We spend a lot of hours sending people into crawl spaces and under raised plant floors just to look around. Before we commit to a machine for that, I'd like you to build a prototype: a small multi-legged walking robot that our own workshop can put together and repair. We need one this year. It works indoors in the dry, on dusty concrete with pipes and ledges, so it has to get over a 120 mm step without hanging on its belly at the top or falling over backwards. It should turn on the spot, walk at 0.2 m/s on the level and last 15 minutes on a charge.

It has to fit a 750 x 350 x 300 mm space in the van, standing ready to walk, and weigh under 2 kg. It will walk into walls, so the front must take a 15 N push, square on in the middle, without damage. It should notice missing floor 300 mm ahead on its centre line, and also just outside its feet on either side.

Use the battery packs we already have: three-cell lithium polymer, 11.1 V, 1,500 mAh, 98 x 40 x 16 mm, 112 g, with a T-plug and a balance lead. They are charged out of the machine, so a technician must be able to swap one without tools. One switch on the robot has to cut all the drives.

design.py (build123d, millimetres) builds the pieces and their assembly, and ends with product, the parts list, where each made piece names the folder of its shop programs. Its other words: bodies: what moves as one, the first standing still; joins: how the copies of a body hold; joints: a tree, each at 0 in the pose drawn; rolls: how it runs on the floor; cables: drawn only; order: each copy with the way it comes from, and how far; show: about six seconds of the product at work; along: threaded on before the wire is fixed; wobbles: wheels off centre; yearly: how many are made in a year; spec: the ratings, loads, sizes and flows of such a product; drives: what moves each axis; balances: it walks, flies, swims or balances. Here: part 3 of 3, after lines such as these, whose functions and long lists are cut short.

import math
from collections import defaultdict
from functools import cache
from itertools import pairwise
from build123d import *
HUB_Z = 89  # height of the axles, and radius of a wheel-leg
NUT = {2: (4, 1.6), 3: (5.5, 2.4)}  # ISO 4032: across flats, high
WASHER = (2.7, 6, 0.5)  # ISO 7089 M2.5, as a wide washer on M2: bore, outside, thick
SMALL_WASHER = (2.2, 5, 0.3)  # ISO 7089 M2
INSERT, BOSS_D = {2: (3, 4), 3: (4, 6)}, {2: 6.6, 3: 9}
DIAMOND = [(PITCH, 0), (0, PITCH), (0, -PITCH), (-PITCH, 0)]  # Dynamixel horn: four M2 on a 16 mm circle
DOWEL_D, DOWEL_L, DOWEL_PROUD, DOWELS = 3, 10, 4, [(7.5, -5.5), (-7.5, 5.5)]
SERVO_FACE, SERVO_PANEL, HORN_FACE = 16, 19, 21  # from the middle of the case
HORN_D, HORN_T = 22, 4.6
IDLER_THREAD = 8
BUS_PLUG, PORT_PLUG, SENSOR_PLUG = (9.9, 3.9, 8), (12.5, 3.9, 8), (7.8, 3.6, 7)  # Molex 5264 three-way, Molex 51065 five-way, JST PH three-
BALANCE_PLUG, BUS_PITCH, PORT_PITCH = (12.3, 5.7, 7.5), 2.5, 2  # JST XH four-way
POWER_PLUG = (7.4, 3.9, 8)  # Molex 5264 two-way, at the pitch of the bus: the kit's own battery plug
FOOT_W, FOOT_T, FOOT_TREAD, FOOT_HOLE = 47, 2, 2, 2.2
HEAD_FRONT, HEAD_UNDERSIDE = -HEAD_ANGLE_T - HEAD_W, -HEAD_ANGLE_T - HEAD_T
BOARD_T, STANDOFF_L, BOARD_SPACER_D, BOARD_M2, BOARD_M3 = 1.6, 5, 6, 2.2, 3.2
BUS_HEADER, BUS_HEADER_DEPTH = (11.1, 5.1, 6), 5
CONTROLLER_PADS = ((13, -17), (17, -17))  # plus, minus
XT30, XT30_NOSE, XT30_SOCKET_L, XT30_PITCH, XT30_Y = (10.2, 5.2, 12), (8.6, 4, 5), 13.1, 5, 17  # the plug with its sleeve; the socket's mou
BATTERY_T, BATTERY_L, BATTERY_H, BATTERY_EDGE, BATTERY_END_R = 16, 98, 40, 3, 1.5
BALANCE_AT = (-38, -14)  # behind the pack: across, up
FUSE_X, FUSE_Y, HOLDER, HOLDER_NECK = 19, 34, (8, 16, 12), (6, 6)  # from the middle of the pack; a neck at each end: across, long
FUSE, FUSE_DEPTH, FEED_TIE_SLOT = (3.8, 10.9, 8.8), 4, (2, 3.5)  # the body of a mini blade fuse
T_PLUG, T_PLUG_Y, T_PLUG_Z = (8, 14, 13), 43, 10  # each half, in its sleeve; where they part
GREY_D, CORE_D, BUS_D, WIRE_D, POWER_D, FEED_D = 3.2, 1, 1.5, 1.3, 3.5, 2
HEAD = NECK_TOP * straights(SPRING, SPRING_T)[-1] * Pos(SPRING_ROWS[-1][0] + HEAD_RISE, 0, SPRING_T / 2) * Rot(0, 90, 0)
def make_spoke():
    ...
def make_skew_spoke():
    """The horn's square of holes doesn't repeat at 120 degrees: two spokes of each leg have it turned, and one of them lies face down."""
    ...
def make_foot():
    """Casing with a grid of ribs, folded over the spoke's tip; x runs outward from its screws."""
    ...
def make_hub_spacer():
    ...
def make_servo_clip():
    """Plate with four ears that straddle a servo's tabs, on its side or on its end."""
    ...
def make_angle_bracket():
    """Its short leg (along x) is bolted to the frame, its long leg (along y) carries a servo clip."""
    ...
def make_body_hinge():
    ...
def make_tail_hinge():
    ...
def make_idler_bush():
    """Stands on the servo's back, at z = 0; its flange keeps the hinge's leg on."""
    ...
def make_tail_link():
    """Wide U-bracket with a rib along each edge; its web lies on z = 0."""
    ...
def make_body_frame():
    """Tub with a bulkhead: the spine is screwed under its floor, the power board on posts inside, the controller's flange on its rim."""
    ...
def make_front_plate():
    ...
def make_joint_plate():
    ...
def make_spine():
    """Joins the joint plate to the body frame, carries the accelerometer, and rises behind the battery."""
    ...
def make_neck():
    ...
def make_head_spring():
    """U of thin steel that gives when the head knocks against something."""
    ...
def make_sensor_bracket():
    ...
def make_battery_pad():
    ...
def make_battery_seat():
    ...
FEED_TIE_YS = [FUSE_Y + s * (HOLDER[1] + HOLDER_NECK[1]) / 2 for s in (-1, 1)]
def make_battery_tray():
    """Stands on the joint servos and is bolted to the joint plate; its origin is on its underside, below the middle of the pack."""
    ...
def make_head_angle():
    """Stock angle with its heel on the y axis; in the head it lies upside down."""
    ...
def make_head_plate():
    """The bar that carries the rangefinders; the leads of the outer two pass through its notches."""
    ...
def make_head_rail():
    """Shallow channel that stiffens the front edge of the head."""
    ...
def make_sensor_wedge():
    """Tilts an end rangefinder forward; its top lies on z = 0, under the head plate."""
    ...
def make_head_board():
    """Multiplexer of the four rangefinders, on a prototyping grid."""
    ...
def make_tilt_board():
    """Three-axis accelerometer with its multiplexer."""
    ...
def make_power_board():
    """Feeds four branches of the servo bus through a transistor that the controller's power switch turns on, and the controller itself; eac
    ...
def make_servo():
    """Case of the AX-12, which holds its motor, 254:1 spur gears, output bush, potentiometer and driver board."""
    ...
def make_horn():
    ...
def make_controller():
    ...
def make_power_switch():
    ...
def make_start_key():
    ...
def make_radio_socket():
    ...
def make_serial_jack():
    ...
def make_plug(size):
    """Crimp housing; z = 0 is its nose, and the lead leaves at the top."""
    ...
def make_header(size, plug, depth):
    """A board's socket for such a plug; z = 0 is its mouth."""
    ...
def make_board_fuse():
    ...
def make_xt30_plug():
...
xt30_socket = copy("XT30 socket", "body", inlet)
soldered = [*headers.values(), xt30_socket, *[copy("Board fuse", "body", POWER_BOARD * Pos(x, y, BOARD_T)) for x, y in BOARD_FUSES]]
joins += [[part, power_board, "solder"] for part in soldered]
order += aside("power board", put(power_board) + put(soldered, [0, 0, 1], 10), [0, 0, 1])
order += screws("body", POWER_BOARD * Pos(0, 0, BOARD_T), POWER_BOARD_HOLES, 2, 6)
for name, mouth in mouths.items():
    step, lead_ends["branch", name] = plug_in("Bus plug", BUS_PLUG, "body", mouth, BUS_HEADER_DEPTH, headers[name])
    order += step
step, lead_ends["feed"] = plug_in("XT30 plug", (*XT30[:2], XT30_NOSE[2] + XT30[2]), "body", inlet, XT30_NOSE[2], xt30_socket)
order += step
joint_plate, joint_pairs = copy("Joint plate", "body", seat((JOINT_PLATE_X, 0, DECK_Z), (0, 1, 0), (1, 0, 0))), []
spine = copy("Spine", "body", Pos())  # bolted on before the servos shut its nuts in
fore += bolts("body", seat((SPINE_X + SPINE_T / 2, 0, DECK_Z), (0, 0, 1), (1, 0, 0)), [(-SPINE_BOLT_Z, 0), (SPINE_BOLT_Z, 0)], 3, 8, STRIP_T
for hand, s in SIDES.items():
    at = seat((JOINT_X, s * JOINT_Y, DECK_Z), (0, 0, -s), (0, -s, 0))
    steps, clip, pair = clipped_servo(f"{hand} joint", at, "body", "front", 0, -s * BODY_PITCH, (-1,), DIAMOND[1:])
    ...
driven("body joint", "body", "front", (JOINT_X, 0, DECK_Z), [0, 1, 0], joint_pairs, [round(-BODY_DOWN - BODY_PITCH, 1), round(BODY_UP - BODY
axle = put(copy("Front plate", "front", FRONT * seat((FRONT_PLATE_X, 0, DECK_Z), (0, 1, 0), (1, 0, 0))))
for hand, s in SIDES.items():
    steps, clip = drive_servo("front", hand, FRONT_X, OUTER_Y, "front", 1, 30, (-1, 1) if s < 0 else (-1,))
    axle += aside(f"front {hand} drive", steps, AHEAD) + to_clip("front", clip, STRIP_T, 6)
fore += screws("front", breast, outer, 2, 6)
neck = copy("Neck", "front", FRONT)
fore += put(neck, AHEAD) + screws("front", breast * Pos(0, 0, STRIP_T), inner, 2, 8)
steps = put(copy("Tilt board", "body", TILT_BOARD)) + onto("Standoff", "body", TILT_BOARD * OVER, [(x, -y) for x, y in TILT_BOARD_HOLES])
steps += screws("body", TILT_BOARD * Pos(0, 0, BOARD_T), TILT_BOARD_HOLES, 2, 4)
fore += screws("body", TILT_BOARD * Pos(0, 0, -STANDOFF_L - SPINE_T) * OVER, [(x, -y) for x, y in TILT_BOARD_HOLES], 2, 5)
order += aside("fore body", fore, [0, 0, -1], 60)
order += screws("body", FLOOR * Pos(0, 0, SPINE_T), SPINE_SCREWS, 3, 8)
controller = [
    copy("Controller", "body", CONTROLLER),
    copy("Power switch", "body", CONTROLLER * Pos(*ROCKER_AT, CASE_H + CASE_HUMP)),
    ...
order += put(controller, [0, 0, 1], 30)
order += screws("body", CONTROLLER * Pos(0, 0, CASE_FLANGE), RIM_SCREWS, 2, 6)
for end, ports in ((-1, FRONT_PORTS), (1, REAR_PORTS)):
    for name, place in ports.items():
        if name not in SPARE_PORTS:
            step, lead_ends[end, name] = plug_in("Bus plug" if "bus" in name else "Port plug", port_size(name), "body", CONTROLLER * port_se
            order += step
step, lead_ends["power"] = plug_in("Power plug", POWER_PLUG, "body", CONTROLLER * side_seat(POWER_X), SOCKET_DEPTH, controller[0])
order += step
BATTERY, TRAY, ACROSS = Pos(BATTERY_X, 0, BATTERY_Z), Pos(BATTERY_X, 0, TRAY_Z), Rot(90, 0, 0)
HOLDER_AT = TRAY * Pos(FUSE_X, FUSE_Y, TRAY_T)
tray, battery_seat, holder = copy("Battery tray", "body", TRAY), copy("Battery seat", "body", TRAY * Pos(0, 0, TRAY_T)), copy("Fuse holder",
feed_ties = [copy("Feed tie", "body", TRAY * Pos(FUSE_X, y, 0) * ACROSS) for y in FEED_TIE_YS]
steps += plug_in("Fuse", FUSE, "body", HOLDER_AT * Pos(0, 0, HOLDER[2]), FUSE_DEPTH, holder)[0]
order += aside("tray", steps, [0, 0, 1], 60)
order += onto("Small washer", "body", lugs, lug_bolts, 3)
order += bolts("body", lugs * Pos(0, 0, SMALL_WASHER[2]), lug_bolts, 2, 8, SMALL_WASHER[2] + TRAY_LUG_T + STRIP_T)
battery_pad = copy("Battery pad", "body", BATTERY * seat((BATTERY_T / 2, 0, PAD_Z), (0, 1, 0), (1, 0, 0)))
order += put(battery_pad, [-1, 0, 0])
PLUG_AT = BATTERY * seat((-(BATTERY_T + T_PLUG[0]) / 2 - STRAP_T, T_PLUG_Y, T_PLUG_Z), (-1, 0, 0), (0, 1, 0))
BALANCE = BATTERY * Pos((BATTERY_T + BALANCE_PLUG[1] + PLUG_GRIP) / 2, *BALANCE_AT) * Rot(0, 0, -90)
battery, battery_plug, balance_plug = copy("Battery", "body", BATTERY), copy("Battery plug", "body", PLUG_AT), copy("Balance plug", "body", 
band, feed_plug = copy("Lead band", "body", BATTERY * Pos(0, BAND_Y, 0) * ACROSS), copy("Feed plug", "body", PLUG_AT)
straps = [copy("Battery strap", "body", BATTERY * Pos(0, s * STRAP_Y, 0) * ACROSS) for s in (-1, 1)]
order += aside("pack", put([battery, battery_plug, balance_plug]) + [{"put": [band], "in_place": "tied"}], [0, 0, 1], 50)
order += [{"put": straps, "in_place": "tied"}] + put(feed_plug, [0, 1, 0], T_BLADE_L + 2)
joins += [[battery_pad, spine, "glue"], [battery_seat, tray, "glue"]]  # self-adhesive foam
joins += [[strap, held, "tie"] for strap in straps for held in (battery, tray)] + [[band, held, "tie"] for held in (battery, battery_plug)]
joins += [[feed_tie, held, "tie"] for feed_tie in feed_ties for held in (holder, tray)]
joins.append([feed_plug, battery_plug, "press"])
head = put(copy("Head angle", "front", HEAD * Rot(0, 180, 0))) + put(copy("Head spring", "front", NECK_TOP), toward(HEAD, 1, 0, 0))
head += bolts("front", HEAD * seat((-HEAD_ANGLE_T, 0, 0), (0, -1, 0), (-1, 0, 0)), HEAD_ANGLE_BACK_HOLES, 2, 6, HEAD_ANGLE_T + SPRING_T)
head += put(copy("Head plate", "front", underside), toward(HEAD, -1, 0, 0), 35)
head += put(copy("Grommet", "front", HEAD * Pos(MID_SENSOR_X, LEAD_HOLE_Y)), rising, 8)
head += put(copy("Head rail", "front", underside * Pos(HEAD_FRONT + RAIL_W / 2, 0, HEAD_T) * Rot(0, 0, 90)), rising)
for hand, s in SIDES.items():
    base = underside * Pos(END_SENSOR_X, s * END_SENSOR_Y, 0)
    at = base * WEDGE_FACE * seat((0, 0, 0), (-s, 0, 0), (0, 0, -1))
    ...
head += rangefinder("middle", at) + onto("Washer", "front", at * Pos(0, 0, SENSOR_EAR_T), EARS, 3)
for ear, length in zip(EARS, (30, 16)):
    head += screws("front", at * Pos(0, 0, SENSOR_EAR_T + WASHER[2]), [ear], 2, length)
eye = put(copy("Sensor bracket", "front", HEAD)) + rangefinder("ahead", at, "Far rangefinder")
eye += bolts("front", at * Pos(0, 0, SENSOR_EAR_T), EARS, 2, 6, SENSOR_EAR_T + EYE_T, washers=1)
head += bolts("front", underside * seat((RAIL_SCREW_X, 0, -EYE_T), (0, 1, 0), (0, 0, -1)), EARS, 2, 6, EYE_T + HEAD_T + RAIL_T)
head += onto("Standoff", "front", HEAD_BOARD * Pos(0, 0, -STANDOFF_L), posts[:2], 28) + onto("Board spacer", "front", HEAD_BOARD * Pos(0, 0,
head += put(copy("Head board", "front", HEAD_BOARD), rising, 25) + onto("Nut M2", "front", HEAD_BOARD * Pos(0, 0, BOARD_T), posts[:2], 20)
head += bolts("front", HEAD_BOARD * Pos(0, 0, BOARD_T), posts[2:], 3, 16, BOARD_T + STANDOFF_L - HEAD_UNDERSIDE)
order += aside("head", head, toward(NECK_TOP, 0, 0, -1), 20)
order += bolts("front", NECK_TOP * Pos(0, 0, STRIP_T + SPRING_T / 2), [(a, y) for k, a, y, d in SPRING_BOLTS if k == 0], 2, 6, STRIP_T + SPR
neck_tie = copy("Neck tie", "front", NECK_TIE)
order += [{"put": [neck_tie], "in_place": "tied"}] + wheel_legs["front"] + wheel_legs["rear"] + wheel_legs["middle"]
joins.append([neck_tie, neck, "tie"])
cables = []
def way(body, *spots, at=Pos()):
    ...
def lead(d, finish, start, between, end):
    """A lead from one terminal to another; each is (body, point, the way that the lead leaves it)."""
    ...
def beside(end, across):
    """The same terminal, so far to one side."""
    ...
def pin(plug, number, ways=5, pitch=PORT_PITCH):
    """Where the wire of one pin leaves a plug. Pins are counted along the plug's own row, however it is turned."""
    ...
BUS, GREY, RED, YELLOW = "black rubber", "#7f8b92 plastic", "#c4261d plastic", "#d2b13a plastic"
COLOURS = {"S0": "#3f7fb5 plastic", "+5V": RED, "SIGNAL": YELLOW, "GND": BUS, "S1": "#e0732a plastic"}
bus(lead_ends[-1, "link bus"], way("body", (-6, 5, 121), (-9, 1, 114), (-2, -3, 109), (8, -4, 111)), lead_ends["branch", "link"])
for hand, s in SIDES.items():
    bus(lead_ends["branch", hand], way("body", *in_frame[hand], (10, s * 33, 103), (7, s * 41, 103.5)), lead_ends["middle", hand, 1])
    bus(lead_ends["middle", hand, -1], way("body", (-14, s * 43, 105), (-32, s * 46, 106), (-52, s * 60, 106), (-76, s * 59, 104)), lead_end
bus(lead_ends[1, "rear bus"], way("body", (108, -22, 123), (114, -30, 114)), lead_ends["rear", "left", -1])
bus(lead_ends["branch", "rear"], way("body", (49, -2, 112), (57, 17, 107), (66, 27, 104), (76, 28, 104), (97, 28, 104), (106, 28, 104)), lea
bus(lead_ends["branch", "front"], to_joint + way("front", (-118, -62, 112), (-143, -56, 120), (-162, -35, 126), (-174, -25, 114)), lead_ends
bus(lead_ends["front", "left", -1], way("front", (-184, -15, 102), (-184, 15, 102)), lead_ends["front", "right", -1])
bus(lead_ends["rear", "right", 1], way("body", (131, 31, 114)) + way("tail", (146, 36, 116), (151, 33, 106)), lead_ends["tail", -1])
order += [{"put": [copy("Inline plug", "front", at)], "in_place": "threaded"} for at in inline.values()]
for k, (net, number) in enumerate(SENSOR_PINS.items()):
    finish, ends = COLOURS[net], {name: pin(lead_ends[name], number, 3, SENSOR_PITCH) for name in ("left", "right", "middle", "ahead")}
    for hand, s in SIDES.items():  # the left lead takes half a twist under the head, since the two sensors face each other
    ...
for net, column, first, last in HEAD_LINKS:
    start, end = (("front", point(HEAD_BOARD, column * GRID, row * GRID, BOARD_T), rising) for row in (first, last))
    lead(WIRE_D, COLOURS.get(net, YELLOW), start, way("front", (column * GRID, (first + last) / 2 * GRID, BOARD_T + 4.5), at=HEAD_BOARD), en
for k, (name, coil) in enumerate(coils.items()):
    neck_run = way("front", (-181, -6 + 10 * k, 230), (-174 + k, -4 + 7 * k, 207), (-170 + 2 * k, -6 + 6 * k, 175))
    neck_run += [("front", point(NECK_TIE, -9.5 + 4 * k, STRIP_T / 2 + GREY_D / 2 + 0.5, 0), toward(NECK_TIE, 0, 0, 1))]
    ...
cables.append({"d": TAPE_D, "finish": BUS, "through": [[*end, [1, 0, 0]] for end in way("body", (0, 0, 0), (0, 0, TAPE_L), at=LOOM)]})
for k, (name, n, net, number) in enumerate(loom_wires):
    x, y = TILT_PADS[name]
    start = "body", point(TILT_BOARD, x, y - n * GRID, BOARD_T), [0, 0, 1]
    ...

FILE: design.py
for k, finish in enumerate((BUS, YELLOW, COLOURS["S0"], RED)):  # cell taps, 40 mm long
    across = (k - 1.5) * BUS_PITCH
    tap = "body", point(BATTERY, BATTERY_T / 2 - 2, BALANCE_AT[0] - across, BATTERY_H / 2 - 0.5), [0.7, 0, 0.7]
    lead(CORE_D, finish, tap, way("body", (across, 2, 36), (across, 7, 28), (across, 3, 16), at=BALANCE), ("body", point(BALANCE, across, 0, BALANCE_PLUG[2]), [0, 0, 1]))

# The thick leads run over the top of the pack, and turn down to the plug beside the neck's sweep
ARCHES = {
    RED: ((4, -33, 31), (5, -16, 31), (6, 0, 28), (-2, 10, 27), (-13, 19, 18)),
    BUS: ((-2, -31, 32), (1, -12, 29), (0, -2, 25.5), (-8, 8, 22.5), (-14, 18, 11)),
}
for s, finish in ((1, RED), (-1, BUS)):
    cell = "body", point(BATTERY, 3 * s, 8 - BATTERY_L / 2, BATTERY_H / 2), [0, 0, 1]
    lead(POWER_D, finish, cell, way("body", *ARCHES[finish], at=BATTERY), ("body", point(PLUG_AT, 0, 3 * s, -T_PLUG[2]), [0, -1, 0]))


def service_loop(offset):
    """From the T-plug round the pack's end to the shelf, clear of the front feet, with 25 mm more slack than the plug needs to part."""
    return way("body", (-7, 64, 10 + offset), (12, 64, 8 + offset), (23 + offset, 65, -6 + offset), (20 + offset / 2, 60, -18 + offset), at=BATTERY)


def under_shelf(x, d):
    return [("body", point(TRAY, FUSE_X + x, y, -d / 2), [0, -1, 0]) for y in (FEED_TIE_YS[1] + 6, FEED_TIE_YS[0] - 2)]


fuse_in, fuse_out = [("body", point(HOLDER_AT, 0, s * (HOLDER[1] / 2 + HOLDER_NECK[1]), HOLDER_NECK[0] / 2), [0, s, 0]) for s in (1, -1)]
plus, minus = [("body", point(PLUG_AT, 0, 3 * s, T_PLUG[2]), [0, 1, 0]) for s in (1, -1)]
lead(FEED_D, RED, plus, service_loop(2), fuse_in)
lead(FEED_D, RED, beside(fuse_out, [0, 0, -1]), way("body", (-48, 10, 123), (-34, 8, 110), (-18, 13, 99)), pin(lead_ends["feed"], 2, 2, XT30_PITCH))
lead(FEED_D, BUS, minus, service_loop(-1) + under_shelf(1, FEED_D) + way("body", (-47, 13, 117), (-34, 14, 105), (-18, 18.5, 98)), pin(lead_ends["feed"], 1, 2, XT30_PITCH))
# The controller's leads start at the power board, ahead of its transistor, and leave the frame through a side window
to_socket = {
    RED: ((46, -20, 103), (53, -29, 105), (57, -36, 104), (58, -41, 107.5), (57, -42.5, 116), (51, -42, 123), (45.5, -38.5, 126)),
    BUS: ((49.5, -21, 100.5), (53.5, -29, 101.5), (57, -36, 100.5), (58.5, -44, 104), (57.5, -46, 115), (51, -46, 125), (43.5, -42.5, 128.5)),
}
for (x, y), finish, number in zip(CONTROLLER_PADS, (RED, BUS), (2, 1)):
    start = "body", point(POWER_BOARD, x, y, BOARD_T), [0, 0, 1]
    lead(WIRE_D, finish, start, way("body", *to_socket[finish]), pin(lead_ends["power"], number, 2, BUS_PITCH))


if __name__ == "__main__":
    assembly = Compound(children=[
        *[at * make_body_frame() for at in places["Body frame"]],  # Body frame
        *[at * make_spine() for at in places["Spine"]],  # Spine
        *[at * make_joint_plate() for at in places["Joint plate"]],  # Joint plate
        *[at * make_front_plate() for at in places["Front plate"]],  # Front plate
        *[at * make_servo_clip() for at in places["Servo clip"]],  # Servo clip
        *[at * make_angle_bracket() for at in places["Angle bracket"]],  # Angle bracket
        *[at * make_body_hinge() for at in places["Body hinge"]],  # Body hinge
        *[at * make_tail_hinge() for at in places["Tail hinge"]],  # Tail hinge
        *[at * make_idler_bush() for at in places["Idler bush"]],  # Idler bush

        *[at * make_tail_link() for at in places["Tail link"]],  # Tail link
        *[at * make_spoke() for at in places["Spoke"]],  # Spoke
        *[at * make_skew_spoke() for at in places["Skew spoke"]],  # Skew spoke
        *[at * make_foot() for at in places["Foot"]],  # Foot
        *[at * make_hub_spacer() for at in places["Hub spacer"]],  # Hub spacer
        *[at * make_neck() for at in places["Neck"]],  # Neck
        *[at * make_head_spring() for at in places["Head spring"]],  # Head spring
        *[at * make_head_angle() for at in places["Head angle"]],  # Head angle
        *[at * make_head_plate() for at in places["Head plate"]],  # Head plate
        *[at * make_head_rail() for at in places["Head rail"]],  # Head rail
        *[at * make_sensor_bracket() for at in places["Sensor bracket"]],  # Sensor bracket
        *[at * make_sensor_wedge() for at in places["Sensor wedge"]],  # Sensor wedge
        *[at * make_head_board() for at in places["Head board"]],  # Head board
        *[at * make_tilt_board() for at in places["Tilt board"]],  # Tilt board
        *[at * make_power_board() for at in places["Power board"]],  # Power board
        *[at * make_battery_tray() for at in places["Battery tray"]],  # Battery tray
        *[at * make_servo() for at in places["Servo"]],  # Servo
        *[at * make_horn() for at in places["Horn"]],  # Horn
        *[at * make_controller() for at in places["Controller"]],  # Controller
        *[at * make_power_switch() for at in places["Power switch"]],  # Power switch
        *[at * make_start_key() for at in places["Start key"]],  # Start key
        *[at * make_radio_socket() for at in places["Radio socket"]],  # Radio socket
        *[at * make_serial_jack() for at in places["Serial jack"]],  # Serial jack
        *[at * make_rangefinder() for at in places["Rangefinder"]],  # Rangefinder
        *[at * make_rangefinder() for at in places["Far rangefinder"]],  # Far rangefinder
        *[at * make_battery_pad() for at in places["Battery pad"]],  # Battery pad
        *[at * make_battery_seat() for at in places["Battery seat"]],  # Battery seat
        *[at * make_grommet() for at in places["Grommet"]],  # Grommet
        *[at * make_inline_plug() for at in places["Inline plug"]],  # Inline plug
        *[at * make_battery() for at in places["Battery"]],  # Battery
        *[at * make_plug(BALANCE_PLUG) for at in places["Balance plug"]],  # Balance plug
        *[at * make_t_plug(male=False) for at in places["Battery plug"]],  # Battery plug
        *[at * make_t_plug(male=True) for at in places["Feed plug"]],  # Feed plug
        *[at * make_fuse_holder() for at in places["Fuse holder"]],  # Fuse holder
        *[at * make_plug(FUSE) for at in places["Fuse"]],  # Fuse
        *[at * make_battery_strap() for at in places["Battery strap"]],  # Battery strap
        *[at * make_lead_band() for at in places["Lead band"]],  # Lead band
        *[at * make_feed_tie() for at in places["Feed tie"]],  # Feed tie
        *[at * make_neck_tie() for at in places["Neck tie"]],  # Neck tie
        *[at * make_plug(BUS_PLUG) for at in places["Bus plug"]],  # Bus plug
        *[at * make_plug(PORT_PLUG) for at in places["Port plug"]],  # Port plug
        *[at * make_plug(POWER_PLUG) for at in places["Power plug"]],  # Power plug
        *[at * make_xt30_plug() for at in places["XT30 plug"]],  # XT30 plug
        *[at * make_header((*XT30[:2], XT30_SOCKET_L), XT30_NOSE, XT30_NOSE[2]) for at in places["XT30 socket"]],  # XT30 socket
        *[at * make_header(BUS_HEADER, BUS_PLUG, BUS_HEADER_DEPTH) for at in places["Bus header"]],  # Bus header
        *[at * make_board_fuse() for at in places["Board fuse"]],  # Board fuse
        *[at * make_plug(SENSOR_PLUG) for at in places["Sensor plug"]],  # Sensor plug
        *[at * make_nut(2, STANDOFF_L) for at in places["Standoff"]],  # Standoff
        *[at * make_ring(BOARD_M3, BOARD_SPACER_D, STANDOFF_L) for at in places["Board spacer"]],  # Board spacer
        *[at * make_screw(2, 4) for at in places["Screw M2x4"]],  # Screw M2x4
        *[at * make_screw(2, 5) for at in places["Screw M2x5"]],  # Screw M2x5
        *[at * make_screw(2, 6) for at in places["Screw M2x6"]],  # Screw M2x6
        *[at * make_screw(2, 8) for at in places["Screw M2x8"]],  # Screw M2x8
        *[at * make_screw(2, 10) for at in places["Screw M2x10"]],  # Screw M2x10
        *[at * make_screw(2, 16) for at in places["Screw M2x16"]],  # Screw M2x16
        *[at * make_screw(2, 25) for at in places["Screw M2x25"]],  # Screw M2x25
        *[at * make_screw(2, 30) for at in places["Screw M2x30"]],  # Screw M2x30
        *[at * make_screw(3, 8) for at in places["Screw M3x8"]],  # Screw M3x8
        *[at * make_screw(3, 12) for at in places["Screw M3x12"]],  # Screw M3x12
        *[at * make_screw(3, 16) for at in places["Screw M3x16"]],  # Screw M3x16
        *[at * make_cap_screw(8) for at in places["Cap screw M2x8"]],  # Cap screw M2x8
        *[at * make_cap_screw(16) for at in places["Cap screw M2x16"]],  # Cap screw M2x16
        *[at * make_hex_bolt(25) for at in places["Hex bolt M2x25"]],  # Hex bolt M2x25
        *[at * make_hex_bolt(30) for at in places["Hex bolt M2x30"]],  # Hex bolt M2x30
        *[at * make_insert(2) for at in places["Insert M2"]],  # Insert M2
        *[at * make_insert(3) for at in places["Insert M3"]],  # Insert M3
        *[at * make_dowel(DOWEL_L) for at in places["Dowel"]],  # Dowel
        *[at * make_nut(2) for at in places["Nut M2"]],  # Nut M2
        *[at * make_nut(3) for at in places["Nut M3"]],  # Nut M3
        *[at * make_lock_nut() for at in places["Lock nut"]],  # Lock nut
        *[at * make_ring(*WASHER) for at in places["Washer"]],  # Washer
        *[at * make_ring(*SMALL_WASHER) for at in places["Small washer"]],  # Small washer
    ])


def made(folder, material, finish):
    return {"folder": folder, "material": material, "finish": finish}


def bought(name, material, finish, grams, **more):
    return {"bought": name, "material": material, "finish": finish, "grams": grams, **more}


def tapped(d, pitch, start, end):
    return {"male": False, "d": d, "pitch": pitch, "from": start, "to": end}


KIT_GREY, SATIN, WHITE, BLACK = "#c3ccd0 plastic", "#d9e0e4 anodised aluminium", "white plastic", "black plastic"
AX12 = "Dynamixel AX-12 bus servo, 12 V 1.5 A, 254:1 gearbox, 1.5 N m, 59 rpm"
CM510 = "Robotis CM-510 controller, 12 V, with power switch and 10 A fuse"
PACK = "lithium polymer battery pack 3S 11.1 V 1500 mAh 20C, with T-plug and JST XH balance lead"
LEGS = [j["name"] for j in joints if j["name"].endswith("leg")]

product = {
    "name": "Six-legged wheel-leg robot prototype",
    "yearly": 1,
    "pieces": {
        **{name: made(name.lower().replace(" ", "_"), "PA12", KIT_GREY) for name in ("Body frame", "Servo clip", "Angle bracket", "Body hinge", "Tail hinge", "Tail link")},
        "Idler bush": made("idler_bush", "acetal (POM)", KIT_GREY),
        "Spine": made("spine", "aluminium 5052-H32", SATIN),
        "Neck": made("neck", "aluminium 5052-H32", SATIN),
        "Joint plate": made("joint_plate", "aluminium 6061-T6", SATIN),
        "Front plate": made("front_plate", "aluminium 6061-T6", SATIN),
        "Spoke": made("spoke", "aluminium 6061-T6", SATIN),
        "Skew spoke": made("skew_spoke", "aluminium 6061-T6", SATIN),
        "Foot": made("foot", "rubber NR", "black rubber"),
        "Hub spacer": made("hub_spacer", "aluminium 6061-T6", "aluminium"),
        "Head spring": made("head_spring", "stainless spring steel 301", "stainless steel"),
        "Head angle": made("head_angle", "aluminium 6063-T6", SATIN),
        "Head plate": made("head_plate", "ABS", "#d3d8d6 plastic"),
        "Head rail": made("head_rail", "PVC", WHITE),
        "Sensor bracket": made("sensor_bracket", "aluminium 5052-H32", "aluminium"),
        "Battery tray": made("battery_tray", "PA12", BLACK),
        "Sensor wedge": made("sensor_wedge", "PA12", BLACK),
        "Battery pad": made("battery_pad", "foam", "black foam"),
        "Battery seat": made("battery_seat", "foam", "black foam"),
        "Head board": made("head_board", "FR4", "#a5623a plastic"),
        "Tilt board": made("tilt_board", "FR4", "#b8222a plastic"),
        "Power board": made("power_board", "FR4", "green plastic"),
        "Servo": bought(AX12, "pa6, glass-filled", BLACK, 52.6, threads=[tapped(3, 0.5, [0, 0, -SERVO_PANEL], [0, 0, IDLER_THREAD - SERVO_PANEL])]),
        "Horn": bought(AX12, "pa6, glass-filled", BLACK, 2, threads=[tapped(2, 0.4, [x, y, HORN_FACE], [x, y, HORN_FACE - HORN_T]) for x, y in DIAMOND]),
        "Controller": bought(CM510, "PC", "#9aa3a8 plastic", 48.3),
        "Power switch": bought(CM510, "PA6", BLACK, 1.5),
        "Start key": bought(CM510, "PA6", "red plastic", 0.1),
        "Radio socket": bought(CM510, "PA6", BLACK, 0.6),
        "Serial jack": bought(CM510, "PA6", BLACK, 0.8),
        "Rangefinder": bought("Sharp GP2D120 infrared rangefinder, 5 V 33 mA", "ABS", "#2b2d31 plastic", 3.6),
        "Far rangefinder": bought("Sharp GP2D12 infrared rangefinder, 100 to 800 mm, 5 V 33 mA", "ABS", "#2b2d31 plastic", 3.6),
        "Battery": bought(PACK, "lithium polymer", BLACK, 112),
        "Balance plug": bought(PACK, "pa66", WHITE, 0.5),
        "Battery plug": bought(PACK, "pa66", BLACK, 2.5),
        "Feed plug": bought("T-plug, male, in heat-shrink, 30 A", "pa66", BLACK, 2.5),
        "Fuse holder": bought("in-line holder for a mini blade fuse, 20 A 32 V", "pa66", BLACK, 2.5),
        "Fuse": bought("mini blade fuse 15 A 32 V", "pa66", "blue plastic", 0.6),
        "Board fuse": bought("surface-mount fuse 3 A 125 V, slow, 6.1 x 2.7", "FR4", WHITE, 0.1),
        "Battery strap": bought("hook-and-loop strap 10 x 150, double-sided", "fabric", "black fabric", 1, flexible=True),
        "Lead band": bought("hook-and-loop tape 5 x 150, double-sided", "fabric", "#4f9a86 fabric", 0.4, flexible=True),
        "Feed tie": bought("cable tie 2.5 x 100, nylon, 80 N", "pa66", BLACK, 0.3, flexible=True),
        "Neck tie": bought("cable tie 2.5 x 100, nylon, 80 N", "pa66", "yellow plastic", 0.3, flexible=True),
        "Grommet": bought("rubber grommet for a 12 mm hole, 12 x 8, 1.5 mm panel", "rubber", "black rubber", 0.91),
        "Inline plug": bought("crimp plug and socket, 3-way, 2.54 mm", "pa66", BLACK, 0.4),
        "Bus plug": bought("Molex 5264 plug, 3-way, keyed, 3 A", "pa66", WHITE, 0.3),
        "Port plug": bought("Molex 51065 plug, 5-way, keyed", "pa66", WHITE, 0.3),
        "Power plug": bought("Molex 5264 plug, 2-way, keyed, 3 A", "pa66", WHITE, 0.2),
        "XT30 plug": bought("XT30U-F plug, 2-way, keyed, 15 A, solder cups for 1.3 mm2", "pa66", "yellow plastic", 1),
        "XT30 socket": bought("XT30PW-M right-angle board socket, 2-way, keyed, 15 A", "pa66", "yellow plastic", 1.2),
        "Bus header": bought("Molex 5267 board header, 3-way, keyed, 3 A", "pa66", WHITE, 0.25),
        "Sensor plug": bought("JST PH plug, 3-way, keyed", "pa66", WHITE, 0.2),
        "Standoff": bought("hexagon standoff M2 x 5, female-female, 4 across flats, brass", "brass", "brass", 0.49, threads=[tapped(2, 0.4, [0, 0, 0], [0, 0, STANDOFF_L])]),
        "Board spacer": bought("aluminium round spacer M3 x 5, plain, outside 6", "aluminium", "plain aluminium", 0.27),
        **{name: {"bought": name.replace("Screw", "ISO7045")} for name in places if name.startswith("Screw")},
        **{f"Screw M2x{n}": bought(f"long pan head kit screw M2 x {n}", "steel", "zinc steel", round(0.12 + 0.02 * n, 2), threads=[{**tapped(2, 0.4, [0, 0, 0], [0, 0, -n]), "male": True}]) for n in (25, 30)},
        **{name: {"bought": name.replace("Cap screw", "ISO4762")} for name in places if name.startswith("Cap screw")},
        **{name: {"bought": name.replace("Hex bolt", "ISO4017")} for name in places if name.startswith("Hex bolt")},
        "Dowel": {"bought": f"ISO2338 {DOWEL_D}x{DOWEL_L}"},
        **{f"Insert M{d}": {"bought": f"INSERT M{d}x{length}"} for d, (across, length) in INSERT.items()},
        # Plain nuts and the screws in horns, idlers and inserts get a drop of locking varnish
        **{f"Nut M{d}": {"bought": f"ISO4032 M{d}"} for d in NUT},
        "Lock nut": {"bought": "ISO10511 M2"},
        "Washer": {"bought": "ISO7089 M2.5"},
        "Small washer": {"bought": "ISO7089 M2"},
    },
    "bodies": bodies,
    "joins": joins,
    "joints": sorted(joints, key=lambda j: j["on"] != "body"),
    "drives": drives,
    "balances": True,
    "rolls": {"along": [-1, 0, 0], "wheels": [[leg, *(c for c in bodies[leg] if c.startswith("Foot"))] for leg in LEGS], "wobbles": True},
    "cables": cables,
    "order": order,
    # It rears from the stance in which each leg rests on two feet: the middle ones then reach 65 mm ahead of their axle, and its weight lies 30 ahead
    "show": [
        {"move": {"roll": round(math.pi * math.hypot(HUB_Z, FOOT_W / 2))}, "seconds": 1.5, "steady": True},
        {"move": {"body joint": 50, "tail": 5}, "seconds": 1.5},
        {"move": {"body joint": 0, "tail": 95, "roll": 560}, "seconds": 1.5},
        {"move": {"tail": 0, "roll": 930}, "seconds": 2},
    ],
    "spec": {
        "grams": 1500, "volts": 11.1, "size": [640, 300, None],
        "loads": [
            {"on": "Head rail-1", "newtons": 15, "way": [1, 0, 0], "at": point(HEAD, HEAD_FRONT, 0, 0)},  # driven against a wall until its feet slip
        ],
    },
}
